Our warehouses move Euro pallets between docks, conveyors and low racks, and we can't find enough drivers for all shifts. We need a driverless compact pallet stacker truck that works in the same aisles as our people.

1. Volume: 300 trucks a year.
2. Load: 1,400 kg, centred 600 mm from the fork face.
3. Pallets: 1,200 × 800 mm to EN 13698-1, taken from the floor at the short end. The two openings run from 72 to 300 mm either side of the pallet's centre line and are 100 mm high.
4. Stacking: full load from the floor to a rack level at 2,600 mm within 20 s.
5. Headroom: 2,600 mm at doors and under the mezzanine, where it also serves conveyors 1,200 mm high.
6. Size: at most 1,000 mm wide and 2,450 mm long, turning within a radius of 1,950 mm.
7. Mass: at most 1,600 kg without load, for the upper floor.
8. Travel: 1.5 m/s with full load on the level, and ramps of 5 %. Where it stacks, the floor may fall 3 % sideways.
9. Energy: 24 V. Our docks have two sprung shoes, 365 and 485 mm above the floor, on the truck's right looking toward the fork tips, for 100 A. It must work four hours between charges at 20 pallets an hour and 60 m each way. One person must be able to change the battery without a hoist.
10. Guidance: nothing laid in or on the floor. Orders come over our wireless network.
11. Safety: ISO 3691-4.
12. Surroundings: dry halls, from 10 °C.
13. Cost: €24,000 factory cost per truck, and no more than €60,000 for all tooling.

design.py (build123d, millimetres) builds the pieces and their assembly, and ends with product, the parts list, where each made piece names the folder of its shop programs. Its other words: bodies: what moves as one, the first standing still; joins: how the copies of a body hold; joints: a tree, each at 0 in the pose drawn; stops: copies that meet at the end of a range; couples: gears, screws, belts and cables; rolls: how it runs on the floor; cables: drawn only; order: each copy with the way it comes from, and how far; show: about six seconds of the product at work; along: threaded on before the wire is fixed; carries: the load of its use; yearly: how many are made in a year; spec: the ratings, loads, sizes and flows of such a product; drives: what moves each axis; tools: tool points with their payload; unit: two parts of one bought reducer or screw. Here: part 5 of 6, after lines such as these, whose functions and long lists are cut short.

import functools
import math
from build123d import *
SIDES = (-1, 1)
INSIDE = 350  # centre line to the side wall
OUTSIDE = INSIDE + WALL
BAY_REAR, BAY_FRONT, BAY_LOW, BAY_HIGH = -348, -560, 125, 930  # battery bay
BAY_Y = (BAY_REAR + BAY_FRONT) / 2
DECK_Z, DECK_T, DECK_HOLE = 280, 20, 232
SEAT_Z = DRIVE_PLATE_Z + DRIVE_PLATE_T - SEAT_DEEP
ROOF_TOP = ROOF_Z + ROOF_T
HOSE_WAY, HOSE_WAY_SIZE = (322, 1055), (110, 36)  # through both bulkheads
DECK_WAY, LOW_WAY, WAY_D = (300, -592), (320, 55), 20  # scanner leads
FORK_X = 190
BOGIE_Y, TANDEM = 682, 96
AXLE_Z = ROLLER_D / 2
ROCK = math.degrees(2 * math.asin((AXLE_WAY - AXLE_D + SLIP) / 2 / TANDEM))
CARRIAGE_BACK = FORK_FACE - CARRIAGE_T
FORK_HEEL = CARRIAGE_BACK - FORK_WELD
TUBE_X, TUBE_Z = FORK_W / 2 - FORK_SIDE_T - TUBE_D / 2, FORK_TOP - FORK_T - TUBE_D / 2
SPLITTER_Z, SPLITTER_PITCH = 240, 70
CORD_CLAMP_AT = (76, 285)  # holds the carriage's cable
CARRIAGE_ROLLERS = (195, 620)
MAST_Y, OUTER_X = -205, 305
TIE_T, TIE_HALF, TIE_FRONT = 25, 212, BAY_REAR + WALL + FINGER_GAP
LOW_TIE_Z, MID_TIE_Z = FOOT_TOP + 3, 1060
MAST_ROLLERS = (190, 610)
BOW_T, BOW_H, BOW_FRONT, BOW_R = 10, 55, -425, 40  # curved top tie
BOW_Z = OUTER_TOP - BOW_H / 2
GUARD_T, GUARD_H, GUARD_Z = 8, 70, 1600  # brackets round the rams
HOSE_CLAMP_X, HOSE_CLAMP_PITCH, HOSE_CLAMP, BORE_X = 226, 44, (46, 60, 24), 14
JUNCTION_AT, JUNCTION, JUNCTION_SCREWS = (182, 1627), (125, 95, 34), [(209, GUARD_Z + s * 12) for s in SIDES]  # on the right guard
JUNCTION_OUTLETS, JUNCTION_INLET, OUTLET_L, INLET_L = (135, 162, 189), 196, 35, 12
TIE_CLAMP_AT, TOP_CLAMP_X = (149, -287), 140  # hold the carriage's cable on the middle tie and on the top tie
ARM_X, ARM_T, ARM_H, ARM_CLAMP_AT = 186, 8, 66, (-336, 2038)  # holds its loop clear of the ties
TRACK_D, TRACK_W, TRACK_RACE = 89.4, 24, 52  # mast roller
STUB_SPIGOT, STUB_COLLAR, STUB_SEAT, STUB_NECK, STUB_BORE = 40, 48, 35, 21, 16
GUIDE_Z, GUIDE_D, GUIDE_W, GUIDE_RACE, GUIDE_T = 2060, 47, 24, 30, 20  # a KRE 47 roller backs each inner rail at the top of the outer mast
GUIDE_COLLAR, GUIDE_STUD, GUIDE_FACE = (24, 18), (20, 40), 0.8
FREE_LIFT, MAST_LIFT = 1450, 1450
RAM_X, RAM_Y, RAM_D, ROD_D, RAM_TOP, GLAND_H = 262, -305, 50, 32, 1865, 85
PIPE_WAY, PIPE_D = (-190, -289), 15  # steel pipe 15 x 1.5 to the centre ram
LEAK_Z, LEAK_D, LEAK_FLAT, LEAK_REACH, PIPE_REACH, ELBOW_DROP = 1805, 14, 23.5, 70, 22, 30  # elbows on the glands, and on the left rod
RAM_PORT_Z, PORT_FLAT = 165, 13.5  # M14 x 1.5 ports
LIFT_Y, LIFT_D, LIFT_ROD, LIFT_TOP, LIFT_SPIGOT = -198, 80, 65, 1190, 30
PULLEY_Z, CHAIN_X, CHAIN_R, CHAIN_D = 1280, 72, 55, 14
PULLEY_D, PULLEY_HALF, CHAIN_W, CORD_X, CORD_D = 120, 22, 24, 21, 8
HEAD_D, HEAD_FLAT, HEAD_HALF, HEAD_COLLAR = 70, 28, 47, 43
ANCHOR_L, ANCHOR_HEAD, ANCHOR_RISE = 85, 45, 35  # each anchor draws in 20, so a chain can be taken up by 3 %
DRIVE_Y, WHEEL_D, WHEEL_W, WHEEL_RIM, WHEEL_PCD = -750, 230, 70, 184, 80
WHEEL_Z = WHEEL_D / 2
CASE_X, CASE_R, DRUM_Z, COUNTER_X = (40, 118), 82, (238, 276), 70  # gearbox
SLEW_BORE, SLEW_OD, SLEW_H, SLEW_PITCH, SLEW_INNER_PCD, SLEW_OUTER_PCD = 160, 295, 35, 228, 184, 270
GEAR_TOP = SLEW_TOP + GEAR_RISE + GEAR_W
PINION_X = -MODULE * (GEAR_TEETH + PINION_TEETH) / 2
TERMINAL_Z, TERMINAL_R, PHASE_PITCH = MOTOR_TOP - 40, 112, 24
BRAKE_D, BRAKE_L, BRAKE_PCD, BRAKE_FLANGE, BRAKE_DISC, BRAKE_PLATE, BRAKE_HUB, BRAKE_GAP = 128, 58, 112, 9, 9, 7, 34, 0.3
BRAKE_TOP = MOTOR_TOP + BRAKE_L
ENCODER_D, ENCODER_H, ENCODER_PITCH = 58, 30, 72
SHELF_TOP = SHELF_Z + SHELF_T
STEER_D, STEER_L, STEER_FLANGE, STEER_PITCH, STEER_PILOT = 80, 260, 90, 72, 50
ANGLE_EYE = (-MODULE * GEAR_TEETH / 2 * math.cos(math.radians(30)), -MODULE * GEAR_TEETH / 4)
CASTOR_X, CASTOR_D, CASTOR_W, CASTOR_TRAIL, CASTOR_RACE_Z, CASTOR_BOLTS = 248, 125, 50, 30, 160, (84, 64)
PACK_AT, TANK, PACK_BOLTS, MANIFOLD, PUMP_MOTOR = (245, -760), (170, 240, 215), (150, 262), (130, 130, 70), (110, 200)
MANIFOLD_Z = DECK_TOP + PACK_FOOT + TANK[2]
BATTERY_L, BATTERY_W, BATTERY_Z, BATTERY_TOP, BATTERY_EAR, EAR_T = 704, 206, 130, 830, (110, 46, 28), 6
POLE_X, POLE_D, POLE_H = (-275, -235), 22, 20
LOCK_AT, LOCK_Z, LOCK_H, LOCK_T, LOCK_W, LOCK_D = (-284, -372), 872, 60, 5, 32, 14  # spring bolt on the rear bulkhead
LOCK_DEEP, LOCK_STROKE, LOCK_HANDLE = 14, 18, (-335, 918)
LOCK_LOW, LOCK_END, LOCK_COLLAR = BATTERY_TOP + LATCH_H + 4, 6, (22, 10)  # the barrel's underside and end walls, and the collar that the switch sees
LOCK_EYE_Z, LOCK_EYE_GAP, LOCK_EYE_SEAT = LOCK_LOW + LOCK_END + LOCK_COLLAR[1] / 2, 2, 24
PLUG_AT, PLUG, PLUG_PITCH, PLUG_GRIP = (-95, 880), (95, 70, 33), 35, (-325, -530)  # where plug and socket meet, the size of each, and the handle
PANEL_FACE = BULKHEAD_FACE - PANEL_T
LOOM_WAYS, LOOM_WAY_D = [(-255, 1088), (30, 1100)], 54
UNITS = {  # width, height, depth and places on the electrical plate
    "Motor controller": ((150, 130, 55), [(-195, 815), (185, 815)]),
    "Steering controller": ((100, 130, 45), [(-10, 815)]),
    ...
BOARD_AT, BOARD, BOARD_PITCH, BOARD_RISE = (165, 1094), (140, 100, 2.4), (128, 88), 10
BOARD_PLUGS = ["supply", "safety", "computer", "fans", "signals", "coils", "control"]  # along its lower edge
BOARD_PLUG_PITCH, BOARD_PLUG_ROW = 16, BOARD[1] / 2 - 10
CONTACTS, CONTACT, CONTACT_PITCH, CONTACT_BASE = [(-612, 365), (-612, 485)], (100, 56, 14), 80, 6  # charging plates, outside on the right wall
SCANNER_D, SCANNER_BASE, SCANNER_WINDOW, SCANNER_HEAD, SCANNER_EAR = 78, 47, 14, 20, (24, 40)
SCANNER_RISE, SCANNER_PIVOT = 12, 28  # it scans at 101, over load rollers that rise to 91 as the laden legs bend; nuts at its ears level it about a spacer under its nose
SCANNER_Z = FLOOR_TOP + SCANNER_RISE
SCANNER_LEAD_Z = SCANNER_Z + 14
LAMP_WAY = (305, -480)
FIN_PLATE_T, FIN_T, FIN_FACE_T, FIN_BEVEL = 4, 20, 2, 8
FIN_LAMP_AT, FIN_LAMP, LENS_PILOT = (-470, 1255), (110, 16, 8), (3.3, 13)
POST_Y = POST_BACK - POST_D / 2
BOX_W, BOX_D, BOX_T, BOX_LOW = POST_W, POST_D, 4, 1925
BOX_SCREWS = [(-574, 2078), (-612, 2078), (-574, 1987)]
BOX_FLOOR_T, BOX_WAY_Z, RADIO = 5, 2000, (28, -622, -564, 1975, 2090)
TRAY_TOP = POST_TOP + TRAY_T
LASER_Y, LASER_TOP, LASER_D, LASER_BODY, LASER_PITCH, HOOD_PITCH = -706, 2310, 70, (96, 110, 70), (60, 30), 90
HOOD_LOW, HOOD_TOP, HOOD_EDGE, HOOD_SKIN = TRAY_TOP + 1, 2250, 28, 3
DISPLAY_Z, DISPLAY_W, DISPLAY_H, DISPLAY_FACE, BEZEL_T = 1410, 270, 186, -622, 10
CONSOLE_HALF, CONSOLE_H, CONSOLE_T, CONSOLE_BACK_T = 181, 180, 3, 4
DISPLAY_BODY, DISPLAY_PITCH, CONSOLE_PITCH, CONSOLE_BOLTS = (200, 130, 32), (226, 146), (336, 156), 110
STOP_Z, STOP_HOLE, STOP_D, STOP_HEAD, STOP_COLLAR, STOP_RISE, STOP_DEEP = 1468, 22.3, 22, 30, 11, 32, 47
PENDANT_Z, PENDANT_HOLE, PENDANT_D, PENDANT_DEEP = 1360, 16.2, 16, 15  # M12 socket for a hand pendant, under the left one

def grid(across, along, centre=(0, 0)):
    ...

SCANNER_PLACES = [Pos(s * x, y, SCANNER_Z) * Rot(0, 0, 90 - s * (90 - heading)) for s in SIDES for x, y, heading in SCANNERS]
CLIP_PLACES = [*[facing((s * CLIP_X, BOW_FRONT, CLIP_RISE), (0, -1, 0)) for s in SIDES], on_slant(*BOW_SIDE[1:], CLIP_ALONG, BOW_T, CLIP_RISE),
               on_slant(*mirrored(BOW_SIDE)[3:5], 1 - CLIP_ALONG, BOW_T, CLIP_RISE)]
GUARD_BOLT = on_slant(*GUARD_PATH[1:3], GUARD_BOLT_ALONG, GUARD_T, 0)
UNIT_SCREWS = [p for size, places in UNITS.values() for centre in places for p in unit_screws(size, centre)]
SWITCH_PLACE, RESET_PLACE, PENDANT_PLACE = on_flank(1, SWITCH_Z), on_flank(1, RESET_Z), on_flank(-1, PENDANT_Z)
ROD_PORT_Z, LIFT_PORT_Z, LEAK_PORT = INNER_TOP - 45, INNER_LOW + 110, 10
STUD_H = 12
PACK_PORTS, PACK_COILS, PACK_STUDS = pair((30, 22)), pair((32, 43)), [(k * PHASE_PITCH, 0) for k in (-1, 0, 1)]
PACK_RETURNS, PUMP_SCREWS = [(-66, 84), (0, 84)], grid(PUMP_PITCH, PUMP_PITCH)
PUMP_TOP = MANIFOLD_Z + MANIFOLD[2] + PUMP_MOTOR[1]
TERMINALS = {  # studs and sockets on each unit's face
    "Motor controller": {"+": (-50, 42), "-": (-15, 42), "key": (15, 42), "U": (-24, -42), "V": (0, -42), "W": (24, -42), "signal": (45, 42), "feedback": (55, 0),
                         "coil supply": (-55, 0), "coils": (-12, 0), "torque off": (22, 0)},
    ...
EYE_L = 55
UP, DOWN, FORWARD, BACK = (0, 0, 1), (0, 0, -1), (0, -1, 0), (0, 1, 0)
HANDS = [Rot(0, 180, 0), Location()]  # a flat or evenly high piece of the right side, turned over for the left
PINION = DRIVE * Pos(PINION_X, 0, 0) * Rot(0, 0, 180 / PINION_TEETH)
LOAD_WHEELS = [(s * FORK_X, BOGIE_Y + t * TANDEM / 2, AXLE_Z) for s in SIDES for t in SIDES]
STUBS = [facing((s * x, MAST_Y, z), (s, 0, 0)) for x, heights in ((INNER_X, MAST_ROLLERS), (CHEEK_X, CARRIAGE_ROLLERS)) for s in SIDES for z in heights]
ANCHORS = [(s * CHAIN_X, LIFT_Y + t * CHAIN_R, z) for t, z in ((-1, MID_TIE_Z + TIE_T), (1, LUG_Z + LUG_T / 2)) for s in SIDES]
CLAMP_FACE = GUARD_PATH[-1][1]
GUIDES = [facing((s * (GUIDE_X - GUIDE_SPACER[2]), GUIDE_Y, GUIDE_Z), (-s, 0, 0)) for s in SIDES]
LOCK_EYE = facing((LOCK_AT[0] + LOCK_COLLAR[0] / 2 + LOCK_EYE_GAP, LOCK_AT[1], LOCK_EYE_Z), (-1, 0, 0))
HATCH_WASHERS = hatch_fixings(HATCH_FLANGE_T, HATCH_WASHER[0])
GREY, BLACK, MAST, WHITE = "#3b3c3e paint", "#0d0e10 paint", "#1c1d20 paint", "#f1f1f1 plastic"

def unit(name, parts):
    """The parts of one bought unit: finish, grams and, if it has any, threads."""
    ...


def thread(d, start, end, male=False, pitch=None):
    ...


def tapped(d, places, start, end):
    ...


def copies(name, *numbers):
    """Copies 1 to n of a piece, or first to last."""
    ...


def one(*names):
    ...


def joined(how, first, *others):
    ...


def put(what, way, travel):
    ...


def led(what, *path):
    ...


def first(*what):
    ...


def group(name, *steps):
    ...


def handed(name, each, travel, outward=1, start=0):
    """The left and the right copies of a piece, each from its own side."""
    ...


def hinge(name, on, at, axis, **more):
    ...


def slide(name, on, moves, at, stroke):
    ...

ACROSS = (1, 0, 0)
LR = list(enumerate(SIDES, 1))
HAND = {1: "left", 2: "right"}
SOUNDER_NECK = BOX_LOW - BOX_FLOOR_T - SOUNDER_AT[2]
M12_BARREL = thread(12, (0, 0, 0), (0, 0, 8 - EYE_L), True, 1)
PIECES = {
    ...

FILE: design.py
    **unit("single-acting hydraulic cylinder, nitrided ram 65 x 725, 180 bar, with burst valve", {
        "Centre ram barrel": (BLACK, 15000), "Centre ram rod": ("blackened steel", 14500, *tapped(12, [(0, 0)], PULLEY_Z - HEAD_FLAT, PULLEY_Z - HEAD_FLAT - 30))}),
    **unit("rubber buffer 20 x 10 on a steel stud M6 x 10", {"Buffer": ("black rubber", 9, thread(6, (0, 0, 0), (0, 0, -10), True))}),
    **unit("leaf chain anchor bolt M16 for LH1044", {"Chain anchor": ("blackened steel", 240, thread(16, (0, 0, 0), (0, 0, -ANCHOR_L), True))}),
    **unit("twin hose clamp DIN 3015, 14", {"Hose clamp": ("black plastic", 55)}),
    **unit("twin cable clamp DIN 3015, with elastomer inserts for 8", {"Cord clamp": ("black plastic", 55)}),
    **unit("cable cleat 3 x 10, polyamide", {"Lead clamp": ("black plastic", 115)}),
    **unit("lead-acid traction battery 24 V 270 Ah with insulated poles, in a steel tray with a latch rail", {"Battery": (GREY, 235000)}),
    **unit("flanged spring bolt 14 without a rest position, stroke 18, 40 N, tapped M12 x 1 for a sensor", {
        "Battery lock": ("blackened steel", 560, thread(12, (LOCK_AT[0] + LOCK_EYE_SEAT, LOCK_AT[1], LOCK_EYE_Z), (LOCK_AT[0] + LOCK_COLLAR[0] / 2, LOCK_AT[1], LOCK_EYE_Z), False, 1)),
        "Lock bolt": ("zinc steel", 180)}),
    **unit("inductive safety switch M12, flush, range 4, two outputs, PL d, 24 V 0.5 W", {"Lock switch": ("chrome", 25, M12_BARREL)}),
    **unit("heavy-duty conveyor roller 40 x 176, plain spindle 16 x 206, 300 kg", {"Battery roller": ("zinc steel", 850)}),
    **unit("keyed battery socket and plug with a pull handle, two poles, 350 A", {"Battery socket": ("black plastic", 330), "Battery plug": ("black plastic", 410)}),
    **unit("charging contact plate on an insulating base, 24 V 100 A", {"Charging contact": ("copper", 260)}),
    **unit("motor controller 24 V 250 A, CAN, key input with precharge, two-channel safe torque off, two coil outputs", {"Motor controller": ("#20242a plastic", 1600)}),
    **unit("steering controller 24 V 50 A, CAN, key input with precharge, two-channel safe torque off", {"Steering controller": ("#20242a plastic", 750)}),
    **unit("bolt-in fuse 200 A 48 V in its holder", {"Main fuse": ("grey plastic", 140)}),
    **unit("bolt-in fuse 125 A 48 V in its holder", {"Charging fuse": ("grey plastic", 140)}),
    **unit("bolt-in fuse 50 A 48 V in its holder", {"Steering fuse": ("grey plastic", 140)}),
    **unit("blade fuse 15 A 32 V in its holder", {"Control fuse": ("grey plastic", 40)}),
    **unit("key switch for a 22 mm hole, off, automatic and manual, 24 V 20 A, with two mode contacts", {
        "Main switch": ("black plastic", 36, thread(STOP_D, (0, 0, -13), (0, 0, -0.5), True, 1.5)),
        "Main switch nut": ("grey plastic", 4, thread(STOP_D, (0, 0, -CONSOLE_T - 6), (0, 0, -CONSOLE_T), False, 1.5)), "Main switch contacts": ("grey plastic", 28)}),
    **unit("blue push button for a 22 mm hole, momentary, flush, 1 NO, 24 V 3 A", {
        "Reset button": ("#1f5fbf plastic", 15, thread(STOP_D, (0, 0, -13), (0, 0, -0.5), True, 1.5)),
        "Reset button nut": ("grey plastic", 4, thread(STOP_D, (0, 0, -CONSOLE_T - 6), (0, 0, -CONSOLE_T), False, 1.5)), "Reset button contacts": ("grey plastic", 19)}),
    **unit("circular connector M12 A, 12 pins, panel, front mount, 30 V, 1.5 A, with a cap", {
        "Pendant socket": ("black plastic", 22, thread(PENDANT_D, (0, 0, -PENDANT_DEEP), (0, 0, 0), True, 1.5)),
        "Pendant socket nut": ("brass", 3, thread(PENDANT_D, (0, 0, -CONSOLE_T - 3), (0, 0, -CONSOLE_T), False, 1.5))}),
    **unit("contactor 24 V 250 A with a mirror contact, coil 12 W with a varistor", {"Contactor": ("black plastic", 620)}),
    **unit("isolated DC converter 24 V to 24 V, 300 W", {"Converter": ("aluminium", 520)}),
    **unit("safety controller 24 V 8 W, two channels, PL e", {"Safety controller": ("#e6b800 plastic", 480)}),
    **unit("safety relay 24 V 6 A, two force-guided channels with a feedback contact and varistors, PL e", {"Safety relay": ("#e6b800 plastic", 220)}),
    **unit("inductive safety switch 40 x 40, range 4 to 20, two outputs, PL d, 24 V 1 W", {"Height switch": ("#e6b800 plastic", 140)}),
    **unit("fanless vehicle computer 24 V 25 W, CAN and Ethernet", {"Computer": ("aluminium", 1200)}),
    **unit("axial fan 92 x 92 x 25, 24 V 3 W, 87 m3/h", {"Fan": ("black plastic", 100)}),
    **unit("safety laser scanner 275 degrees, 24 V 4 W", {"Safety scanner": ("#0c0c0e plastic", 670, *tapped(5, [(SCANNER_PIVOT, 0)], 0, 9))}),
    **unit("safety photocell M12, two outputs, 24 V 0.5 W", {"Photocell": ("chrome", 20, M12_BARREL)}),
    **unit("sensor splitter box, four M8 sockets, 24 V", {"Sensor splitter": ("black plastic", 80)}),
    **unit("junction box with four cable glands, 24 V", {"Junction box": ("#2b2c2e plastic", 260)}),
    **unit("draw-wire encoder 3 m, 24 V, CAN", {"Height encoder": ("aluminium", 450)}),
    **unit("navigation laser scanner 360 degrees, 24 V 10 W", {"Navigation laser": (
        "#232426 plastic", 850, *tapped(5, grid(*LASER_PITCH), 0, 10),
        *tapped(4, [(0, s * HOOD_PITCH / 2) for s in SIDES], HOOD_TOP - HOOD_SKIN - TRAY_TOP, HOOD_TOP - HOOD_SKIN - TRAY_TOP - 9))}),
    **unit("wireless network client and switch 24 V 5 W", {"Radio": ("aluminium", 320, *[thread(4, (0, y, z), (8, y, z)) for y, z in BOX_SCREWS])}),
    **unit("stud aerial 2.4 and 5 GHz, M12", {"Aerial": ("#2b2c2e plastic", 90, thread(12, (0, 0, 0), (0, 0, -10), True, 1))}),
    **unit("warning sounder 24 V 5 W, hollow stud M12", {"Sounder": ("#2b2c2e plastic", 380, thread(12, (0, SOUNDER_NECK, 0), (0, SOUNDER_NECK + 14, 0), True, 1))}),
    **unit("touch display 12 inch, 24 V 12 W", {"Display": ("#17181a plastic", 1200, *tapped(4, grid(*DISPLAY_PITCH), 0, 7)), "Display glass": ("#26282b glass", 160)}),
    **unit("emergency stop switch for a 22 mm hole, low red head on a yellow collar, latching, 2 NC, 24 V 3 A", {
        "Stop button body": ("#d9a520 plastic", 14, thread(STOP_D, (0, 0, -13), (0, 0, -0.5), True, 1.5)), "Stop button head": ("#d8281e plastic", 9),
        "Stop button nut": ("grey plastic", 4, thread(STOP_D, (0, 0, -CONSOLE_T - 6), (0, 0, -CONSOLE_T), False, 1.5)), "Stop button contacts": ("grey plastic", 28)}),
    **unit("LED signal lamp module 24 V 2 W", {"Fin lamp": ("white plastic", 18)}),
}

BODIES = {
    "frame": [],
    "steering": one("Slewing inner ring", "Gearbox case", "Output seal", "Steering gear", "Traction stator", "Brake body", "Brake plate", "Brake lever", "Traction encoder")
    + copies("Output bearing cup", 2) + copies("Gear screw", 6) + copies("Motor screw", 6) + copies("Brake screw", 3) + copies("Encoder screw", 2),
    "traction": one("Gearbox output", "Drive tyre", "Drive rim") + copies("Output bearing cone", 2) + copies("Wheel screw", 5),
    "countershaft": one("Gearbox countershaft"),
    "traction rotor": one("Traction rotor", "Gearbox input", "Brake disc", "Encoder magnet") + copies("Key", 2),
    "steering pinion": one("Steering output", "Steering pinion", "Pinion washer", "Pinion screw") + ["Key-3"],
    "inner mast": one("Low tie", "Middle tie", "Cord arm", "Home flag", "Centre ram barrel", "Bleed plug", "Pipe elbow", "Tie grommet")
    + [c for n in ("Cross tie", "Inner rail", "Rail cap", "Carriage stop", "Buffer", "Side ram rod", "Rod screw", "Chain anchor", "Anchor nut") for c in copies(n, 2)]
    + [c for n in ("Stop screw", "Stub axle", "Mast roller bearing", "Pad shim", "Thrust pad") for c in copies(n, 4)]
    + copies("Anchor nut", 5, 6) + copies("Cord clamp", 2, 3) + copies("Cord clamp screw", 3, 6),
    "centre ram": one("Centre ram rod", "Pulley head", "Shield spacer", "Chain shield", "Head screw") + copies("Pulley bearing inner", 2) + copies("Circlip", 2),
    "carriage": one("Carriage plate", "Sensor splitter", "Cord clamp", "Wire screw")
    + [c for n in ("Carriage cheek", "Chain lug", "Fork top", "Fork side left", "Fork side right", "Tip bar", "Lead tube", "Splitter screw", "Cord clamp screw") for c in copies(n, 2)]
    + copies("Photocell", 3) + copies("Photocell nut", 3) + [c for n in ("Stub axle", "Mast roller bearing", "Pad shim", "Thrust pad") for c in copies(n, 5, 8)]
    + copies("Chain anchor", 3, 4) + copies("Anchor nut", 3, 4) + copies("Anchor nut", 7, 8),
    **{f"pulley {k}": [f"Chain pulley-{k}", f"Pulley bearing outer-{k}", f"Bore circlip-{k}"] for k in (1, 2)},
    **{f"mast roller {k}": [f"Mast roller-{k}"] for k in range(1, 9)},
    **{f"guide roller {k}": [f"Guide roller-{k}"] for k in (1, 2)},
    **{f"rocker {k}": [c for n in ("Rocker", "Rocker bush", "Roller axle", "Load roller bearing") for c in copies(n, 2 * k - 1, 2 * k)]
       + copies("Axle spring pin", 4 * k - 3, 4 * k) for k in (1, 2)},
    **{f"load roller {k}": [f"Load roller tyre-{k}", f"Load roller core-{k}"] for k in range(1, 5)},
    **{f"castor {k}": [f"Castor fork-{k}"] for k in (1, 2)},
    **{f"castor wheel {k}": [f"Castor wheel-{k}"] for k in (1, 2)},
}

JOINTS = [
    hinge("steering", "frame", (0, DRIVE_Y, SEAT_Z + SLEW_H / 2), UP, range=[-90, 90]),
    hinge("traction", "steering", (0, DRIVE_Y, WHEEL_Z), ACROSS),
    slide("mast lift", "frame", "inner mast", (0, MAST_Y, MAST_ROLLERS[0]), MAST_LIFT),
    slide("fork lift", "inner mast", "carriage", (0, MAST_Y, CARRIAGE_ROLLERS[0]), FREE_LIFT),
    slide("centre ram", "inner mast", "centre ram", (0, LIFT_Y, LIFT_TOP), FREE_LIFT / 2),
    hinge("countershaft", "steering", (COUNTER_X, DRIVE_Y, DRUM_Z[0]), UP),
    hinge("traction rotor", "steering", (0, DRIVE_Y, GEAR_TOP), UP),
    hinge("steering pinion", "frame", (PINION_X, DRIVE_Y, SHELF_TOP), UP),
    *[hinge(f"pulley {k}", "centre ram", (s * CHAIN_X, LIFT_Y, PULLEY_Z), ACROSS) for k, s in LR],
    *[hinge(f"mast roller {k}", "inner mast" if k < 5 else "carriage", (p * Pos(0, 0, STUB_NECK + TRACK_W / 2)).position, ACROSS) for k, p in enumerate(STUBS, 1)],
    *[hinge(f"guide roller {k}", "frame", (p * Pos(0, 0, GUIDE_FACE + GUIDE_W / 2)).position, ACROSS) for k, p in enumerate(GUIDES, 1)],
    *[hinge(f"rocker {k}", "frame", (s * FORK_X, BOGIE_Y, AXLE_Z), ACROSS, range=[-ROCK, ROCK]) for k, s in LR],
    *[hinge(f"load roller {k}", f"rocker {(k + 1) // 2}", at, ACROSS) for k, at in enumerate(LOAD_WHEELS, 1)],
    *[hinge(f"castor {k}", "frame", (s * CASTOR_X, DRIVE_Y, CASTOR_RACE_Z), UP) for k, s in LR],
    *[hinge(f"castor wheel {k}", f"castor {k}", (s * CASTOR_X, DRIVE_Y + CASTOR_TRAIL, CASTOR_D / 2), ACROSS) for k, s in LR],
]

# Welds are MAG fillets with a leg of 0.7 x the thinner piece, 8 at most; the lead tubes are only tacked.
# The leg flanges' long edges are bevelled for their welds, and drawn square
JOINS = [
    *[j for k in (1, 2) for j in joined("weld", f"Side wall {HAND[k]}-1", f"Wall mount-{k}",
                                         *one("Floor plate", "Rear bulkhead", "Front bulkhead", "Drive deck", "Nose plate", "Brow plate", "Roof plate", "Mast sill"))],
    *joined("weld", "Floor plate-1", *one("Rear bulkhead", "Front bulkhead", "Nose plate")),
    *joined("weld", "Drive deck-1", *one("Front bulkhead", "Nose plate")),
    *joined("weld", "Roof plate-1", *one("Rear bulkhead", "Front bulkhead", "Brow plate")),
    *joined("weld", "Mast sill-1", "Rear bulkhead-1", *copies("Leg bar", 4)),
    *joined("weld", "Rear bulkhead-1", *copies("Leg bar", 4)),
    ["Front bulkhead-1", "Roller rail-1", "weld"], ["Rear bulkhead-1", "Roller rail-2", "weld"],  # along their lower edges
    *[j for k in range(4) for j in joined("weld", f"Leg bar-{k + 1}", f"Leg web-{k // 2 + 1}", *copies("Leg flange", k // 2 * 2 + 1, k // 2 * 2 + 2))],
    *[j for k in (1, 2) for j in joined("weld", f"Scanner pod-{k}", f"Pod cap-{k}")],
    *joined("weld", "Skirt-1", "Skirt shelf-1", *copies("Skirt cap", 2)),
    *joined("weld", "Skirt shelf-1", *copies("Skirt stay", 2)),
    *[j for k in (1, 2) for j in joined("weld", f"Outer rail-{k}", "Mast foot-1", f"Ram guard-{k}", f"Mast boss-{k}", f"Guide block-{k}", f"Mast mount-{k}")],
    *[j for k in (1, 2) for j in joined("weld", f"Inner rail-{k}", *one("Low tie", "Middle tie"), *copies("Cross tie", 2), f"Rail cap-{k}", *copies("Stub axle", 2 * k - 1, 2 * k))],
    *joined("weld", "Cross tie-1", "Cord arm-1", *copies("Rail cap", 2)),
    *joined("weld", "Cross tie-2", "Low tie-1"),
    *joined("weld", "Inner rail-2", "Home flag-1"),
    *[j for k in (1, 2) for j in joined("weld", "Carriage plate-1", f"Carriage cheek-{k}", f"Chain lug-{k}", f"Fork top-{k}", f"Fork side left-{k}", f"Fork side right-{k}")],
    *[j for k in (1, 2) for j in joined("weld", f"Carriage cheek-{k}", f"Chain lug-{k}", *copies("Stub axle", 2 * k + 3, 2 * k + 4))],
    *[j for k in (1, 2) for j in joined("weld", f"Fork top-{k}", f"Fork side left-{k}", f"Fork side right-{k}", f"Tip bar-{k}", f"Lead tube-{k}")],
    *joined("weld", "Post-1", *one("Post foot", "Radio box", "Laser tray"), *copies("Post gusset", 2)),
    *joined("weld", "Post foot-1", *copies("Post gusset", 2)),
    *joined("weld", "Radio box-1", *one("Box floor", "Laser tray")),
    *[j for k in range(1, 9) for j in joined("press", f"Stub axle-{k}", f"Mast roller bearing-{k}", f"Thrust pad-{k}")],
    *joined("press", "Drive plate-1", "Slewing dowel-1", *copies("Shelf dowel", 2)),
    *joined("press", "Slewing outer ring-1", "Slewing dowel-2"),
    *joined("press", "Mast sill-1", *copies("Foot dowel", 2)),
    *[j for k in range(1, 5) for j in ([f"Rocker-{k}", f"Rocker bush-{k}", "press"], *joined("press", f"Pivot spring pin-{k}", f"Leg bar-{k}", f"Rocker pin-{k}"))],
    *[j for k in range(8) for j in joined("press", f"Axle spring pin-{k + 1}", f"Rocker-{k // 2 + 1}", f"Roller axle-{k // 4 * 2 + k % 2 + 1}")],
    *[[f"Chain pulley-{k}", f"Pulley bearing outer-{k}", "press"] for k in (1, 2)],
    *[[f"Chain pulley-{k}", f"Bore circlip-{k}", "snap"] for k in (1, 2)],
    *joined("snap", "Post-1", *copies("Post grommet", 2)),
    *joined("snap", "Rear bulkhead-1", *[f"{name} grommet-{k}" for name in ("Wall", "Hose") for k in (1, 3)]),
    *joined("snap", "Front bulkhead-1", *[f"{name} grommet-{k}" for name in ("Wall", "Hose") for k in (2, 4)], *copies("Loom grommet", 2)),
    *joined("snap", "Drive deck-1", *copies("Deck grommet", 2)),
    *joined("snap", "Roof plate-1", "Post seal-1", *copies("Roof grommet", 2)),
    *joined("snap", "Middle tie-1", "Tie grommet-1"),
    *joined("snap", "Pulley head-1", *copies("Circlip", 2)),
    *joined("press", "Traction rotor-1", "Encoder magnet-1"),
    *joined("press", "Console-1", *copies("Insert", 4)),  # all inserts are knurled and melted in, not pressed cold
    *joined("press", "Side panel left-1", *copies("Insert", 5, 8)),
    *joined("press", "Side panel right-1", *copies("Insert", 9, 12)),
    *[[f"Cover block-{k}", f"Insert-{12 + k}", "press"] for k in (1, 2)],
    *[[f"Hatch boss-{k}", f"Hatch insert-{k}", "press"] for k in range(1, 5)],
    *joined("glue", "Top cover-1", *copies("Cover boss", 4), *copies("Cover block", 2)),
    *[[f"Cover boss-{k}", f"Cover magnet-{k}", "glue"] for k in range(1, 5)],
    *joined("glue", "Hatch-1", "Hatch flange-1"),
    *joined("glue", "Front cover-1", *copies("Hatch boss", 4)),
    *[[f"Fin lens {HAND[k]}-1", f"Fin face-{k}", "glue"] for k in (1, 2)],
    *joined("magnet", "Roof plate-1", *copies("Cover magnet", 4)),
    *joined("rests", "Battery-1", *copies("Battery roller", 4)),
    *[j for k in (1, 2) for j in joined("rests", f"Roller rail-{k}", *copies("Battery roller", 4))],
]


def rollers(first_copy):
    """Four mast rollers pressed on their stubs, each with its shim and pad."""
    return [put([f"{name}-{n}" for name in names], (SIDES[(n - first_copy) // 2], 0, 0), 40)
            for n in range(first_copy, first_copy + 4) for names in (("Mast roller bearing", "Mast roller"), ("Pad shim",), ("Thrust pad",))]


def anchors(first_copy):
    """Two chain anchors, each locked on its plate between two nuts."""
    return [step for k in (first_copy, first_copy + 1) for step in (
        group(f"anchor {k}", first(f"Chain anchor-{k}"), put(f"Anchor nut-{k + 4}", DOWN, 70)), put(f"@anchor {k}", UP, 80), put(f"Anchor nut-{k}", DOWN, 35))]


ORDER = [
    first("Floor plate-1"),
    put("Rear bulkhead-1", UP, 50), put("Front bulkhead-1", UP, 50), put(copies("Roller rail", 2), ACROSS, 750), put("Nose plate-1", FORWARD, 200), put("Drive deck-1", (1, 0, 0), 750),
    *[group(f"leg {k}", first(f"Leg bar-{2 * k - 1}"), put([f"Leg web-{k}", *copies("Leg flange", 2 * k - 1, 2 * k)], ACROSS, 30), put(f"Leg bar-{2 * k}", ACROSS, 30))
      for k in (1, 2)],
    put("@leg 1", BACK, 300), put("@leg 2", BACK, 300), put("Mast sill-1", BACK, 300),
    put("Roof plate-1", UP, 80), put("Brow plate-1", FORWARD, 30),
    *[put(f"Side wall {HAND[k]}-1", (s, 0, 0), 150) for k, s in LR], put(copies("Wall mount", 2), BACK, 170),

    *[led(f"{name} grommet-{2 * k - n}", (0, 30 - 60 * n, 0), (0, 0, rise), (-750, 0, 0)) for name, rise in (("Wall", 150), ("Hose", -300)) for k in (1, 2) for n in (1, 0)],
    led(copies("Loom grommet", 2), (0, 30, 0), (0, 0, -300), (-450, 0, 0)), led("Post seal-1", (0, 0, -400), (-450, 0, 0)),
    led(copies("Deck grommet", 2), (0, 0, 40), (0, -400, 0)), put(copies("Roof grommet", 2), UP, 70),
    *[step for k in range(1, 5) for step in (group(f"rocker {k}", first(f"Rocker-{k}"), put(f"Rocker bush-{k}", ACROSS, 15)), put(f"@rocker {k}", UP, 80))],
    *[put(f"Rocker pin-{k}", (t, 0, 0), 45) for k, t in enumerate(SIDES * 2, 1)], put(copies("Pivot spring pin", 4), UP, 65),
    *[put([f"Load roller {part}-{k}" for part in ("tyre", "core", "bearing")], UP, 100) for k in range(1, 5)],
    *handed("Roller axle", 2, 140), put(copies("Axle spring pin", 8), UP, 60),
    *[led(f"Battery roller-{k}", (0, 0, 50), (-750, 0, 0)) for k in range(1, 5)],
    group("battery lock", first(*one("Battery lock", "Lock bolt")), put("Lock switch-1", ACROSS, 20), put("Lock switch nut-1", ACROSS, 50)),
    led("@battery lock", (0, -30, 0), (0, 0, -200), (-200, 0, 0)), put(copies("Lock screw", 2), BACK, 25), led(copies("Lock nut", 2), (0, -40, 0), (-60, 0, 0)),
    led(one("Battery socket", "Battery plug"), (0, 60, 0), (0, 0, -300), (-400, 0, 0)), put(copies("Plug screw", 2), BACK, 250),
    put(copies("Scanner stud", 8), DOWN, 45), put(copies("Scanner nut", 8) + copies("Scanner spacer", 4), UP, 30),
    *[led(copies("Safety scanner", 2 * k - 1, 2 * k), (0, 0, 18), (s * 120, 0, 0)) for k, s in LR], put(copies("Scanner screw", 4), DOWN, 35), put(copies("Scanner nut", 9, 16), UP, 20),
    group("skirt", first("Skirt-1"), put(copies("Skirt cap", 2), UP, 20), put("Skirt shelf-1", DOWN, 110), put(copies("Skirt stay", 2), DOWN, 20)),
    led("@skirt", (0, 0, 130), (0, -600, 0)), *handed("Skirt screw", 2, 20), put(copies("Stay screw", 2), FORWARD, 130),
    put(copies("Charging contact", 2), ACROSS, 20), put(copies("Contact screw", 4), ACROSS, 20),
    *[put([f"Castor {part}-{k}" for part in ("housing", "fork", "wheel")], DOWN, 300) for k in (1, 2)], put(copies("Castor screw", 8), DOWN, 30),
    *[step for k, s in LR for step in (group(f"pod {k}", first(f"Scanner pod-{k}"), put(f"Pod cap-{k}", UP, 20)), put(f"@pod {k}", (s, 0, 0), 120))],
    *handed("Pod screw", 2, 20),
    *[step for k, s in LR for step in (group(f"panel {k}", first(f"Side panel {HAND[k]}-1"), put(copies("Insert", 4 * k + 1, 4 * k + 4), (-s, 0, 0), 10)), put(f"@panel {k}", (s, 0, 0), 30))],
    *[step for k, s in LR for step in (led(f"Side panel screw-{4 * k - 3}", (-s * 30, 0, 0), (0, 0, -400), (-750, 0, 0)),
                                       led(copies("Side panel screw", 4 * k - 2, 4 * k), (-s * 30, 0, 0), (0, -300, 0)))],
    *handed("Fan", 1, 60, -1), *handed("Fan screw", 4, 35, -1),

    group("electrics", first("Electrical plate-1"),
          put([copy for name, (_, places) in UNITS.items() for copy in copies(name, len(places))], FORWARD, 30), put(copies("Unit screw", len(UNIT_SCREWS)), FORWARD, 20),
          put("Lead bracket-1", FORWARD, 30), put(copies("Lead bracket screw", 2), FORWARD, 130), put("Lead clamp-1", UP, 20), put(copies("Lead clamp screw", 2), UP, 60),
          put(copies("Standoff", 4), FORWARD, 15), put("Distribution board-1", FORWARD, 15), put(copies("Board screw", 4), FORWARD, 10)),
    led("@electrics", (0, -60, 0), (0, 0, -80), (0, -400, 0)), put(copies("Plate screw", 4), FORWARD, 400),

    put(copies("Drive plate washer", 3), FORWARD, 400),
    group("drive plate", first("Drive plate-1"), put("Slewing dowel-1", UP, 30)), put("@drive plate", FORWARD, 400), put(copies("Drive plate bolt", 3), UP, 50),
    led(one("Slewing outer ring", "Slewing inner ring"), (0, 0, 20), (0, -400, 0)), put("Slewing dowel-2", UP, 50), led(copies("Slewing screw", 8), (0, 0, 60), (0, -400, 0)),
    group("gearbox", first(*one("Gearbox case", "Gearbox input", "Gearbox countershaft", "Gearbox output", "Output seal"), *copies("Output bearing cup", 2), *copies("Output bearing cone", 2)),
          put(one("Drive tyre", "Drive rim"), (-1, 0, 0), 150), put(copies("Wheel screw", 5), (-1, 0, 0), 35)),
    put("@gearbox", DOWN, 370), led("Steering gear-1", (0, 0, 20), (0, -400, 0)), put(copies("Gear screw", 6), UP, 75),
    group("motor", first("Traction stator-1", "Traction rotor-1"), put(copies("Key", 2), ACROSS, 20), put(one("Brake body", "Brake plate", "Brake disc", "Brake lever"), UP, 80),
          put(copies("Brake screw", 3), UP, 75), put("Encoder magnet-1", UP, 20), put("Traction encoder-1", UP, 20), put(copies("Encoder screw", 2), UP, 15)),
    led("@motor", (0, 0, 70), (0, -400, 0)), put(copies("Motor screw", 6), UP, 35),
    put(copies("Shelf pillar", 3), UP, 20), led(copies("Shelf dowel", 2), (0, 0, 110), (0, -400, 0)),
    group("steering drive", first("Steering shelf-1"), put(one("Steering motor", "Steering output"), UP, 60), put(copies("Steering motor screw", 4), UP, 20),
          put("Key-3", (PINION * Pos(1, 0, 0)).position - PINION.position, 15), put("Steering pinion-1", DOWN, 35), put("Pinion washer-1", DOWN, 10), put("Pinion screw-1", DOWN, 20),
          put("Steering angle sensor-1", UP, 30), put("Angle sensor nut-1", UP, 30)),
    led("@steering drive", (0, 0, 55), (0, -400, 0)), put(copies("Pillar screw", 3), UP, 105),
    group("power pack", first(*one("Oil tank", "Pump and valve block", "Pump motor")), put(copies("Pump screw", 4), UP, 100), put("Pressure sensor-1", FORWARD, 70)),
    led("@power pack", (0, 0, 10), (0, -400, 0)), led(copies("Tank screw", 4), (0, 0, 260), (0, -350, 0)),

    group("inner mast", first("Low tie-1"), put(copies("Inner rail", 2), UP, 30), put("Middle tie-1", FORWARD, 200), put(copies("Cross tie", 2), FORWARD, 60),
          put("Cord arm-1", FORWARD, 30), put("Home flag-1", BACK, 30), put(copies("Rail cap", 2), UP, 30), *handed("Stub axle", 2, 30), *rollers(1), put("Tie grommet-1", UP, 40),
          put("Cord clamp-2", FORWARD, 60), put(copies("Cord clamp screw", 3, 4), UP, 35), put("Cord clamp-3", (-1, 0, 0), 30), put(copies("Cord clamp screw", 5, 6), (-1, 0, 0), 35),
          put(one("Centre ram barrel", "Centre ram rod"), UP, 2100), *anchors(1)),
    group("pulley head", first("Pulley head-1"),
          *[step for k, s in LR for step in (
              group(f"pulley {k}", first(f"Chain pulley-{k}"), put([f"Pulley bearing outer-{k}", f"Pulley bearing inner-{k}"], (s, 0, 0), 50), put(f"Bore circlip-{k}", (s, 0, 0), 30)),
              put(f"@pulley {k}", (s, 0, 0), 50), put(f"Circlip-{k}", (s, 0, 0), 30))]),
    group("carriage", first("Carriage plate-1"), put(copies("Carriage cheek", 2), FORWARD, 30), put(copies("Chain lug", 2), FORWARD, 120), *handed("Stub axle", 2, 30, start=4),
          *[step for k in (1, 2) for step in (
              group(f"fork {k}", first(f"Fork top-{k}"), put([f"Fork side left-{k}", f"Fork side right-{k}"], DOWN, 30), put(f"Tip bar-{k}", DOWN, 70), put(f"Lead tube-{k}", DOWN, 70)),
              put(f"@fork {k}", DOWN, 80))],
          *rollers(5), put(copies("Photocell", 3), BACK, 50), put(copies("Photocell nut", 2), BACK, 30), put("Photocell nut-3", FORWARD, 25),
          put("Sensor splitter-1", FORWARD, 30), put(copies("Splitter screw", 2), FORWARD, 35),
          put("Cord clamp-1", FORWARD, 30), put(copies("Cord clamp screw", 2), FORWARD, 35), put("Wire screw-1", DOWN, 20), *anchors(3)),
    group("outer mast", first("Mast foot-1"), put(copies("Outer rail", 2), UP, 30), *handed("Ram guard", 1, 30), *handed("Mast boss", 1, 30), *handed("Mast mount", 1, 30),
          put(copies("Guide block", 2), BACK, 30), *[put([f"Side ram {part}-{k}" for part in ("barrel", "gland", "rod")], UP, 2050) for k in (1, 2)],
          put("Bleed plug-1", FORWARD, 15), put(copies("Ram clamp", 2), UP, 400), *handed("Clamp screw", 2, 30), put(copies("Gland elbow", 2) + one("Pipe elbow"), FORWARD, 20),
          put("Top tie-1", FORWARD, 150), *handed("Mast horn", 1, 20), *handed("Horn screw", 2, 30),
          *[put(f"Clip screw-{k}", Plane(p).z_dir, 15) for k, p in enumerate(CLIP_PLACES, 1)], *[put(f"Guard bolt-{k}", Plane(p * GUARD_BOLT).z_dir, 25) for k, p in enumerate(HANDS, 1)],
          put(copies("Hose clamp", 2), BACK, 30), put(copies("Hose clamp screw", 4), BACK, 35), put("Height encoder-1", UP, 30), put(copies("Height encoder screw", 2), UP, 20),
          put(copies("Height switch", 2), BACK, 50), put(copies("Switch screw", 2), BACK, 20), put(copies("Switch screw", 3, 4), UP, 20),
          put("Cord clamp-4", BACK, 30), put(copies("Cord clamp screw", 7, 8), BACK, 35), put("Junction box-1", FORWARD, 30), put(copies("Junction screw", 2), FORWARD, 45)),
    put("@outer mast", BACK, 1300), put(copies("Foot bolt", 4), DOWN, 100), put(copies("Boss shim", 2), BACK, 150), *handed("Boss washer", 1, 20), *handed("Boss bolt", 1, 50),
    put(copies("Mount shim", 2), UP, 100), put(copies("Mount washer", 2), BACK, 110), put(copies("Mount bolt", 2), BACK, 160), put(copies("Foot dowel", 2), UP, 45),
    put("@inner mast", UP, 2050), put(copies("Rod screw", 2), UP, 45),
    *[step for k, s in LR for step in (put(f"Guide spacer-{k}", BACK, 60), put([f"Guide stud-{k}", f"Guide roller-{k}"], (-s, 0, 0), 50),
                                       led(f"Guide nut-{k}", (s * 25, 0, 0), (0, 100, 0)))],
    put("@carriage", UP, 2150),
    *[step for k in (1, 2) for step in (group(f"stop {k}", first(f"Carriage stop-{k}"), put(f"Buffer-{k}", DOWN, 15)), put(f"@stop {k}", UP, 20))], put(copies("Stop screw", 4), UP, 30),
    put("@pulley head", UP, 900), put("Shield spacer-1", UP, 50), put("Chain shield-1", UP, 80), put("Head screw-1", UP, 125),

    group("post", first("Post foot-1"), put("Post-1", UP, 30), put(copies("Post gusset", 2), BACK, 30), put("Radio box-1", FORWARD, 30), put("Box floor-1", DOWN, 20), put("Laser tray-1", UP, 20),
          put("Post grommet-1", FORWARD, 15), led("Post grommet-2", (0, -30, 0), (0, 0, 180)), put("Sounder-1", DOWN, 30), put("Stud nut-1", UP, 230),
          put("Radio-1", UP, 200), put(copies("Radio screw", 3), (-1, 0, 0), 15), put("Aerial-1", ACROSS, 20), led("Stud nut-2", (-15, 0, 0), (0, 0, 50)),
          put("Navigation laser-1", UP, 20), put(copies("Laser screw", 4), DOWN, 20), put("Hood-1", UP, 180), put(copies("Hood screw", 2), UP, 15)),
    put("@post", FORWARD, 600), put(copies("Post bolt", 4), UP, 25),
    *[step for k, s in LR for step in (group(f"cleat {k}", first(f"Post cleat-{k}"), put(f"Buffer-{k + 2}", (-s, 0, 0), 15)), put(f"@cleat {k}", (s, 0, 0), 60))],
    put(copies("Tie screw", 4), FORWARD, 20),
    put("Console back-1", FORWARD, 30), put(copies("Console back screw", 2), FORWARD, 20),
    group("console", first("Console-1"), put(copies("Insert", 4), BACK, 10),
          *[step for k, s in LR for step in (put([f"Stop button body-{k}", f"Stop button head-{k}"], (s, -1, 0), 30),
                                             led(f"Stop button nut-{k}", (-s * 30, 30, 0), (0, 60, 0)), led(f"Stop button contacts-{k}", (-s * 20, 20, 0), (0, 70, 0)))],
          *[step for name in ("Main switch", "Reset button") for step in (
              put(f"{name}-1", (1, -1, 0), 30), led(f"{name} nut-1", (-30, 30, 0), (0, 60, 0)), led(f"{name} contacts-1", (-20, 20, 0), (0, 70, 0)))],
          put("Pendant socket-1", (-1, -1, 0), 30), led("Pendant socket nut-1", (30, 30, 0), (0, 60, 0)),
          put(one("Display", "Display glass"), FORWARD, 50), put(copies("Display screw", 4), BACK, 15)),
    put("@console", FORWARD, 100), put(copies("Console screw", 4), BACK, 15),
    *[step for k, s in LR for step in (
        group(f"fin {k}", first(f"Fin lens {HAND[k]}-1"), put(f"Fin face-{k}", (s, 0, 0), 10), put(f"Fin lamp-{k}", (-s, 0, 0), 15), put(f"Fin plate-{k}", (-s, 0, 0), 15),
              put(copies("Lens screw", 3 * k - 2, 3 * k), (-s, 0, 0), 20)), put(f"@fin {k}", UP, 80))],
    *handed("Fin screw", 2, 15, -1),

    group("hatch", first("Hatch-1"), put("Hatch flange-1", BACK, 40)),
    group("front cover", first("Front cover-1"), *[put(f"Hatch {part}-{k}", Plane(p).z_dir, 20) for part in ("boss", "insert") for k, p in enumerate(HATCH_WASHERS, 1)],
          put("@hatch", BACK, 100), *[put(f"Hatch {part}-{k}", Plane(p).z_dir, 20) for part in ("washer", "screw") for k, p in enumerate(HATCH_WASHERS, 1)]),
    put(copies("Cover peg", 2), FORWARD, 15), led("@front cover", (0, 0, 110), (0, -200, 0)), put(copies("Cover screw", 2), FORWARD, 15),
    group("top cover", first("Top cover-1"), put(copies("Cover boss", 4) + copies("Cover block", 2), DOWN, 20), put(copies("Cover magnet", 4), DOWN, 20), put(copies("Insert", 13, 14), BACK, 15)),
    put("@top cover", FORWARD, 750), put(copies("Top cover screw", 2), BACK, 20),
    {**put("Battery-1", (-1, 0, 0), 750), "aside": {"Lock bolt-1": [0, 0, LOCK_STROKE]}},
]

# ---------------------------------------------------------------- cables, hoses and chains
def cable(d, finish, *way):
    """Straight runs between corners, rounded to 3.3 diameters or to a fourth value. A body's name holds for the corners after it."""
    body, corners, through = "frame", [], []
    for item in way:
        if isinstance(item, str):
            body = item
        else:
            corners.append((body, Vector(item[:3]), *(item[3:] or [3.3 * d])))
    for k, (body, corner, radius) in enumerate(corners):
        runs = [(b[1] - a[1]).normalized() for a, b in zip(corners[max(k - 1, 0):k + 1], corners[max(k, 1):k + 2])]
        into, turn = runs[0], math.radians(runs[0].get_angle(runs[-1]))
        marks = [(corner, into)]
        if turn > 1e-3:
            start, inward, steps = corner - into * radius * math.tan(turn / 2), (runs[1] - into * math.cos(turn)).normalized(), math.ceil(turn * math.sqrt(radius) / 3)
            marks = [(start + into * radius * math.sin(t) + inward * radius * (1 - math.cos(t)), into * math.cos(t) + inward * math.sin(t)) for t in (turn * n / steps for n in range(steps + 1))]
        for point, heading in marks:
            if not through or (Vector(through[-1][1]) - point).length > 0.5:
                through.append([body, [round(v, 2) for v in point], [round(v, 3) for v in heading]])
    return {"d": d, "finish": finish, "through": through}


def stud(name, terminal, lane, copy=0):
    """A unit's terminal, and the corner in front of it at y = lane."""
    (_, _, depth), places = UNITS[name]
    x, z = (a + b for a, b in zip(places[copy], TERMINALS[name][terminal]))
    return [(x, PANEL_FACE - depth - STUD_H, z), (x, lane, z)]


def board_plug(name, lane):
    """A terminal block of the distribution board, and the corners that lead out to y = lane."""
    x = BOARD_AT[0] + (BOARD_PLUGS.index(name) - len(BOARD_PLUGS) // 2) * BOARD_PLUG_PITCH
    y, z = PANEL_FACE - BOARD_RISE - BOARD[2] - 4, BOARD_AT[1] - BOARD_PLUG_ROW
    return [(x, y, z), (x, y, z - 28), (x, lane, z - 28)]

def link(d, finish, start, end, *via):
    """From one terminal's corners to another's."""
    return cable(d, finish, *start, *via, *end[::-1])


def over_pulley(x):
    """From the carriage's side over to the mast's."""
    return ["centre ram", *[(x, LIFT_Y - s * CHAIN_R, PULLEY_Z + CHAIN_R, CHAIN_R) for s in SIDES], "inner mast"]


def through_bay(side, rise, y, across=0):
    """From the mast well at y through both bulkheads; the caller gives the next corner at the same x and z."""
    return side * (HOSE_WAY[0] + across), y, HOSE_WAY[1] + rise


RED, DARK, SIGNAL, ORANGE, HOSE = "red rubber", "black rubber", "grey rubber", "orange rubber", "#55575a rubber"
PUMP = 1  # the second motor controller
CORD = CHAIN_X + CORD_X
PLUG_Y, PLUG_POLES = BAY_FRONT + PLUG[2] / 2, [PLUG_AT[1] + s * PLUG_PITCH / 2 for s in SIDES]
PORT_Y, PORT_Z = PACK_AT[1] + MANIFOLD[1] / 2 + 14, MANIFOLD_Z + PACK_PORTS[0][1]
CLAMP_Y, JUNCTION_Y = CLAMP_FACE + HOSE_CLAMP[2] / 2, CLAMP_FACE - GUARD_T - JUNCTION[2] / 2
LEAD_X, LEAD_Y = FORK_X - TUBE_X, (CARRIAGE_BACK + FORK_HEEL) / 2
CORD_Y, CORD_Z = CARRIAGE_BACK - HOSE_CLAMP[2] / 2, CORD_CLAMP_AT[1] + BORE_X
CORD_REACH = HOSE_CLAMP[1] / 2 + 27  # from the middle of a clamp to the cable's corner beyond it
LOOP_LOW, LOOP_R = 1260, 52  # the loop is just long enough for the mast's whole lift
PIPE_Y = RAM_Y - PORT_FLAT - PIPE_REACH
CHARGE = 1  # the second contactor
SPLITTER_Y = CARRIAGE_BACK - 11
RADIO_X = BOX_T - BOX_W / 2 + RADIO[0] / 2


def down_the_post(x, y, dx, dz, lane):
    """Down the post and through the front bulkhead, to y = lane."""
    return [(x, y, LOOM_WAYS[1][1] + dz), (LOOM_WAYS[1][0] + dx, BAY_FRONT + 25, LOOM_WAYS[1][1] + dz), (LOOM_WAYS[1][0] + dx, lane, LOOM_WAYS[1][1] + dz)]


def console_lead(d, finish, place, way, fall, loom, end, deep=STOP_DEEP):
    """From the back of a button or socket through the post's grommet, way off its middle; down the post, fall behind its middle; and through the loom grommet."""
    start, corner = (tuple((place * Pos(0, 0, -far)).position) for far in (deep, STOP_DEEP + 7))
    x, z = way[0], DISPLAY_Z + way[1]
    return cable(d, finish, start, corner, (x, corner[1], z), (x, POST_Y + fall, z), *down_the_post(x, POST_Y + fall, *loom, end[1][1]), *end[::-1])


def scanner_leads(k, s):
    z, (x, y) = SCANNER_LEAD_Z, DECK_WAY
    front_socket, rear_socket, corner = (tuple((SCANNER_PLACES[n] * Pos(-far, 0, z - SCANNER_Z)).position) for n, far in ((2, SCANNER_D / 2 - 8), (3, SCANNER_D / 2 - 8), (2, 90)))
    front = [front_socket, corner, (*corner[:2], DECK_Z - 40), (x + 25, DRIVE_Y, DECK_Z - 40), (x + 4, y, DECK_Z - 40), (x + 4, y, 690), (x + 4, -668, 690), (x + 4, -668, 905), (x + 4, -700, 935)]
    rear = [rear_socket, (LOW_WAY[0], rear_socket[1], LOW_WAY[1]), (LOW_WAY[0], y, LOW_WAY[1]), (x - 4, y, 150), (x - 4, y, 682), (x - 4, -668, 682),
            (x - 4, -668, 895), (x - 4, -708, 920)]
    return [cable(5, ORANGE, *[(s * p[0], *p[1:]) for p in way], *stud("Safety controller", f"scanner {2 * k - 1 + n}", way[-1][1])[::-1]) for n, way in enumerate((front, rear))]


def height_lead(terminal, rise, y, lane, *start):
    """From a height switch along the right rail, and up the mast well at y."""
    well = through_bay(1, rise, y, -12)
    return cable(5, ORANGE, *start, (well[0], y, start[-1][2]), well, (well[0], lane, well[2]), *stud("Safety controller", terminal, lane)[::-1])


def lock_lead(lane):
    """From the battery lock's switch up the rear bulkhead, and over the battery's leads through their grommet."""
    (x, y, z), (way, high) = (LOCK_EYE * Pos(0, 0, -EYE_L)).position, (LOOM_WAYS[0][0], LOOM_WAYS[0][1] + 16)
    return cable(4, ORANGE, (x, y, z), (x + 20, y, z), (x + 20, y, high), (way, BAY_Y, high), (way, lane, high), *stud("Safety controller", "battery lock", lane)[::-1])


def junction_lead(x, rise, y, finish, end):
    """From the junction box on the right guard down the mast well at y."""
    low, well = JUNCTION_AT[1] - JUNCTION[1] / 2 - OUTLET_L, through_bay(1, rise, y, -8)
    return cable(6, finish, (x, JUNCTION_Y, low), (x, JUNCTION_Y, low - 30), (x + 75, -352, low - 80), (well[0] - 4, y, 1290), well, (well[0], end[1][1], well[2]), *end[::-1])


def fork_cord():
    """Over its groove in the right pulley and up the inner rail; from the arm there it hangs in a loop to the top tie."""
    tie_y, tie_z, rail_x = TIE_CLAMP_AT[1] + BORE_X, MID_TIE_Z + TIE_T + HOSE_CLAMP[2] / 2, TIE_CLAMP_AT[0] + CORD_REACH
    arm, over = (ARM_X - HOSE_CLAMP[2] / 2, ARM_CLAMP_AT[0] - BORE_X), ARM_CLAMP_AT[1] + CORD_REACH
    top_y, top_z = BOW_FRONT + BOW_T + HOSE_CLAMP[2] / 2, BOW_Z + BORE_X
    top, inlet = (TOP_CLAMP_X - CORD_REACH, top_y), JUNCTION_AT[1] + JUNCTION[1] / 2 + INLET_L
    return cable(CORD_D, DARK, "carriage", (18, CORD_Y, SPLITTER_Z + 16), (18, CORD_Y, CORD_Z), (136, CORD_Y, CORD_Z), (136, -120, 380), (CORD, LIFT_Y + CHAIN_R, 470),
                 *over_pulley(CORD), (CORD, LIFT_Y - CHAIN_R, PULLEY_Z - 70), (CORD, tie_y, tie_z + 60), (CORD, tie_y, tie_z), (rail_x, tie_y, tie_z), (rail_x, tie_y, 1920),
                 (rail_x, tie_y - 14, 1980), (rail_x, tie_y - 14, over), (*arm, over), (*arm, ARM_CLAMP_AT[1] - CORD_REACH),
                 "frame", (*arm, LOOP_LOW, LOOP_R), (*top, LOOP_LOW, LOOP_R), (*top, top_z), (TOP_CLAMP_X + CORD_REACH, top_y, top_z),
                 (JUNCTION_INLET, top_y, inlet + 120), (JUNCTION_INLET, JUNCTION_Y, inlet + 40), (JUNCTION_INLET, JUNCTION_Y, inlet))


def lamp_lead(s, pole, finish):
    x, y, z = INSIDE - FIN_PLATE_T / 2, LAMP_WAY[1] + pole, ROOF_TOP + 28
    way, lane = through_bay(s, 45, BAY_FRONT + 30, pole), -690 + pole
    plug = [(p[0] + 2.5 * pole, *p[1:]) for p in board_plug("signals", lane)]
    return cable(2, finish, (s * x, y, FIN_LAMP_AT[1]), (s * x, y, z), (s * LAMP_WAY[0], y, z), (s * LAMP_WAY[0], y, way[2]), way, (way[0], lane, way[2]), (way[0], lane, 1045), *plug[::-1])


def leak_hose(s):
    well, (x, y) = through_bay(s, -10, RAM_Y + 5), (a + b for a, b in zip(PACK_AT, PACK_RETURNS[s > 0]))
    elbow, clamp = (s * RAM_X, RAM_Y - LEAK_FLAT - LEAK_REACH), (s * (HOSE_CLAMP_X + BORE_X), CLAMP_Y)
    across = [(140, -606, 630)] if s < 0 else []  # behind the swing of the traction leads
    return cable(LEAK_D, HOSE, (*elbow, LEAK_Z - ELBOW_DROP), (*elbow, LEAK_Z - 70), (*clamp, GUARD_Z + 75), (*clamp, GUARD_Z - 70), (*well[:2], 1330), well, (well[0], -620, well[2]),
                 (s * 315, -620, 900), (s * 315, -620, 640), *across, (x, y, 610), (x, y, MANIFOLD_Z + 12))


def pressure_hose(s):
    well, x = through_bay(s, -35, RAM_Y + 12), PACK_AT[0] + s * PACK_PORTS[1][0]
    to_port = [(294, -626, 900), (x, -626, PORT_Z)] if s > 0 else [(-288, -626, 900), (-288, -612, PORT_Z), (x, -612, PORT_Z)]
    return cable(16, DARK, (s * (RAM_X + RAM_D / 2), RAM_Y, RAM_PORT_Z), (s * 340, RAM_Y, RAM_PORT_Z), (s * 340, RAM_Y + 12, 400), well, (well[0], -626, well[2]), *to_port, (x, PORT_Y, PORT_Z))


# Rails
#   Battery, 24 V 270 Ah: 350 A plug, 200 A fuse, first contactor, then the traction and pump controllers (35 mm2) and, through 50 A, the steering controller (10 mm2).
#     Peaks: traction 190 A, pump 170 A, steering 40 A; the truck doesn't lift at full travel current. Both poles are insulated from the chassis.
#   Charging, 100 A: plates on the right wall, second contactor, 125 A fuse, main fuse. The plates are dead until the computer closes that contactor.
#     Pulled out, the battery's plug takes a hand charger.
#   Key, 24 V 14 A: 15 A fuse, main switch, then the converter and the three controllers' key inputs, which keep their logic alive and charge their links before the contactor closes.
#   Control, 24 V 12.5 A: converter, then the distribution board, with a fuse for each branch.
# Loads and their drivers
#   Traction motor, brake and encoder: first motor controller; the encoder's second channel goes to the safety controller.
#   Pump motor, lowering valve and seat valve: second motor controller. Steering motor and its encoder: steering controller; wheel angle sensor: safety controller.
#   Both motor controllers' coil supplies: board, through the safety relay.
#   Fans and fin lamps: board. Both fans blow in, so air leaks from the electrics toward the battery, never back.
#   Display, radio, navigation laser, sounder: computer. CAN joins all controllers.
# Safety controller, to ISO 3691-4
#   It reads both stop buttons, four scanners, both height switches, the pressure sensor, the battery lock's switch, the key's mode contacts,
#   the reset button and the pendant's socket, and holds the torque-off inputs of all three controllers, the safety relay and the first contactor.
#   It reads the relay and the contactor's mirror contact back before each start, and starts after a stop button or a change of mode only on the reset button.
#   A stop button, or a stop that takes too long, drops all three at once.
#   It allows over 0.3 m/s only with the mast home and the forks under 290 of lift, and only with a load lifted above the scan plane when the forks lead.
#   If the mast leaves home before the free lift is done, or a height switch and the height encoder disagree, it stops pump and valves.
#   Over 110 % of the rated load it lets the forks only sink, and without the battery's bolt shot it gives no traction.
#   With the key at manual, a pendant in the socket drives and lifts at creep speed, past a blocked field, for as long as its enabling switch and a key are held.
#   A dead truck is pushed with the front cover off and the brake's lever held up.
# Red is a single live core; the other thin cables have several cores. Lugs, plugs, hose ends and cable ties are left out
CABLES = [
    *[cable(CHAIN_D, "blackened steel", "carriage", (s * CHAIN_X, LIFT_Y + CHAIN_R, ANCHORS[2][2] + ANCHOR_RISE + ANCHOR_HEAD - 22), *over_pulley(s * CHAIN_X),
            (s * CHAIN_X, LIFT_Y - CHAIN_R, ANCHORS[0][2] + ANCHOR_RISE + ANCHOR_HEAD - 22)) for s in SIDES],

    # oil
    *[pressure_hose(s) for s in SIDES],
    *[leak_hose(s) for s in SIDES],
    # The way to the centre ram loses 9 bar at most (14 l/min, 10 C), of the 12 by which the forks go first.
    cable(PIPE_D, "blackened steel", "inner mast", (-RAM_X, PIPE_Y, ROD_PORT_Z - ELBOW_DROP), (-RAM_X, PIPE_Y, 1990), (*PIPE_WAY, 1870), (*PIPE_WAY, LIFT_PORT_Z),
          (0, PIPE_WAY[1], LIFT_PORT_Z), (0, LIFT_Y - LIFT_D / 2, LIFT_PORT_Z)),

    # battery rail
    *[cable(12, finish, (x, BAY_Y - POLE_D / 2, BATTERY_TOP + POLE_H - 7), (x, PLUG_Y, z), (PLUG_AT[0] - PLUG[0], PLUG_Y, z)) for x, z, finish in zip(POLE_X, PLUG_POLES, (RED, DARK))],
    *[cable(12, finish, (PLUG_AT[0] + PLUG[0], PLUG_Y, z), (60 - s * 15, PLUG_Y, z), (60 - s * 15, PLUG_Y, 1000 - s * 15), (LOOM_WAYS[0][0] + s * 12, BAY_FRONT + 52 + s * 8, LOOM_WAYS[0][1]),
            (LOOM_WAYS[0][0] + s * 12, end[1][1], LOOM_WAYS[0][1]), *end[::-1])
      for s, z, finish, end in zip(SIDES, PLUG_POLES, (RED, DARK), (stud("Main fuse", "in", -665), stud("Motor controller", "-", -760)))],
    link(10, RED, stud("Main fuse", "out", -700), stud("Contactor", "in", -700)),
    link(10, RED, stud("Contactor", "out", -725), stud("Motor controller", "+", -725)),
    link(10, RED, stud("Contactor", "out", -745), stud("Motor controller", "+", -745, PUMP)),
    link(10, DARK, stud("Motor controller", "-", -690), stud("Motor controller", "-", -690, PUMP), (-20, -690, 900)),
    link(6, RED, stud("Contactor", "out", -678), stud("Steering fuse", "in", -678)),
    link(6, RED, stud("Steering fuse", "out", -656), stud("Steering controller", "+", -656)),
    link(6, DARK, stud("Motor controller", "-", -666), stud("Steering controller", "-", -666), (-90, -666, 880)),

    # key rail
    link(3, RED, stud("Main fuse", "out", -640), stud("Control fuse", "in", -640)),
    console_lead(3, RED, Pos(0, 0, -12) * SWITCH_PLACE, (-3, -7), -24, (3, -4), stud("Control fuse", "out", -686)),
    console_lead(3, RED, SWITCH_PLACE, (3, -7), -24, (3, 4), stud("Converter", "+", -686)),
    link(4, DARK, stud("Steering controller", "-", -655), stud("Converter", "-", -655)),
    link(3, RED, stud("Converter", "+", -656), stud("Motor controller", "key", -656)),
    link(3, RED, stud("Converter", "+", -646), stud("Steering controller", "key", -646)),
    link(3, RED, stud("Steering controller", "key", -676), stud("Motor controller", "key", -676, PUMP)),

    # charging
    link(10, RED, stud("Main fuse", "out", -770), stud("Charging fuse", "in", -770)),
    link(10, RED, stud("Charging fuse", "out", -705), stud("Contactor", "in", -705, CHARGE)),
    *[cable(10, finish, (OUTSIDE - 10, y, z), (260, y, z), (x, -591, z), (x, -591, 705), (x, end[1][1], 705), *end[::-1])
      for (y, z), x, finish, end in zip(CONTACTS, (112, 130), (RED, DARK), (stud("Contactor", "out", -690, CHARGE), stud("Motor controller", "-", -704, PUMP)))],
    link(4, DARK, stud("Contactor", "coil", -716, CHARGE), stud("Computer", "charge", -716)),

    # motors, with a free bight for the steering's half turn
    *[cable(10, ORANGE, "steering", (k * PHASE_PITCH, DRIVE_Y + TERMINAL_R - 14, TERMINAL_Z + STUD_H), (k * PHASE_PITCH, DRIVE_Y + TERMINAL_R - 14, 700),
            (k * PHASE_PITCH - 60, DRIVE_Y - 70 - 18 * k, 790), "frame", *stud("Motor controller", phase, DRIVE_Y - 90 - 18 * k)[::-1]) for k, phase in enumerate("UVW", -1)],
    *[link(10, ORANGE, stud("Motor controller", phase, -680, PUMP), [(PACK_AT[0] + x, PACK_AT[1], PUMP_TOP + STUD_H), (PACK_AT[0] + x, PACK_AT[1], 842)],
           (UNITS["Motor controller"][1][PUMP][0] + x, -680, 842)) for (x, _), phase in zip(PACK_STUDS, "UVW")],
    link(8, ORANGE, stud("Steering controller", "motor", -670), [(PINION_X, DRIVE_Y, SHELF_TOP + STEER_L + 14), (PINION_X, DRIVE_Y, 720)], (-110, -670, 745)),
    link(5, SIGNAL, stud("Steering controller", "feedback", -682), [(PINION_X + 7, DRIVE_Y, SHELF_TOP + STEER_L + 14), (PINION_X + 7, DRIVE_Y, 712)], (-104, -682, 742)),
    *[cable(5, SIGNAL, "steering", (0, DRIVE_Y, BRAKE_TOP + ENCODER_H + 12), (0, DRIVE_Y, 815), "frame", *end[::-1])
      for end in (stud("Motor controller", "feedback", -715), stud("Safety controller", "encoder", -735))],
    cable(4, DARK, "steering", (BRAKE_D / 2, DRIVE_Y, BRAKE_TOP - 14), (BRAKE_D / 2 + 16, DRIVE_Y, BRAKE_TOP - 14), (BRAKE_D / 2 + 16, DRIVE_Y, BRAKE_TOP + 42),
          (8, DRIVE_Y, BRAKE_TOP + 72), (8, DRIVE_Y, 815), "frame", *stud("Motor controller", "coils", DRIVE_Y - 15)[::-1]),
    cable(4, SIGNAL, (ANGLE_EYE[0], DRIVE_Y + ANGLE_EYE[1], GEAR_TOP + 1 + EYE_L), (ANGLE_EYE[0], DRIVE_Y + ANGLE_EYE[1], GEAR_TOP + 77), (-130, -875, 525), (-130, -875, 900),
          *stud("Safety controller", "angle", -875)[::-1]),

    # control rail
    link(5, DARK, stud("Converter", "out", -665), board_plug("supply", -665)),
    link(4, DARK, stud("Safety controller", "supply", -680), board_plug("safety", -680)),
    link(4, DARK, stud("Computer", "supply", -672), board_plug("computer", -672)),
    link(4, DARK, stud("Safety relay", "supply", -676), board_plug("coils", -676)),
    link(4, DARK, stud("Safety controller", "warning", -684), board_plug("control", -684)),
    *[cable(4, DARK, (PACK_AT[0] + x, PACK_AT[1] - MANIFOLD[1] / 2 - 50, MANIFOLD_Z + z), (PACK_AT[0] + x, -895, MANIFOLD_Z + z), (PACK_AT[0] + x, -895, 740),
            *stud("Motor controller", "coils", -895, PUMP)[::-1]) for x, z in PACK_COILS],
    link(4, DARK, stud("Motor controller", "coil supply", -782), stud("Safety relay", "brake", -782)),
    link(4, DARK, stud("Motor controller", "coil supply", -716, PUMP), stud("Safety relay", "valves", -716)),
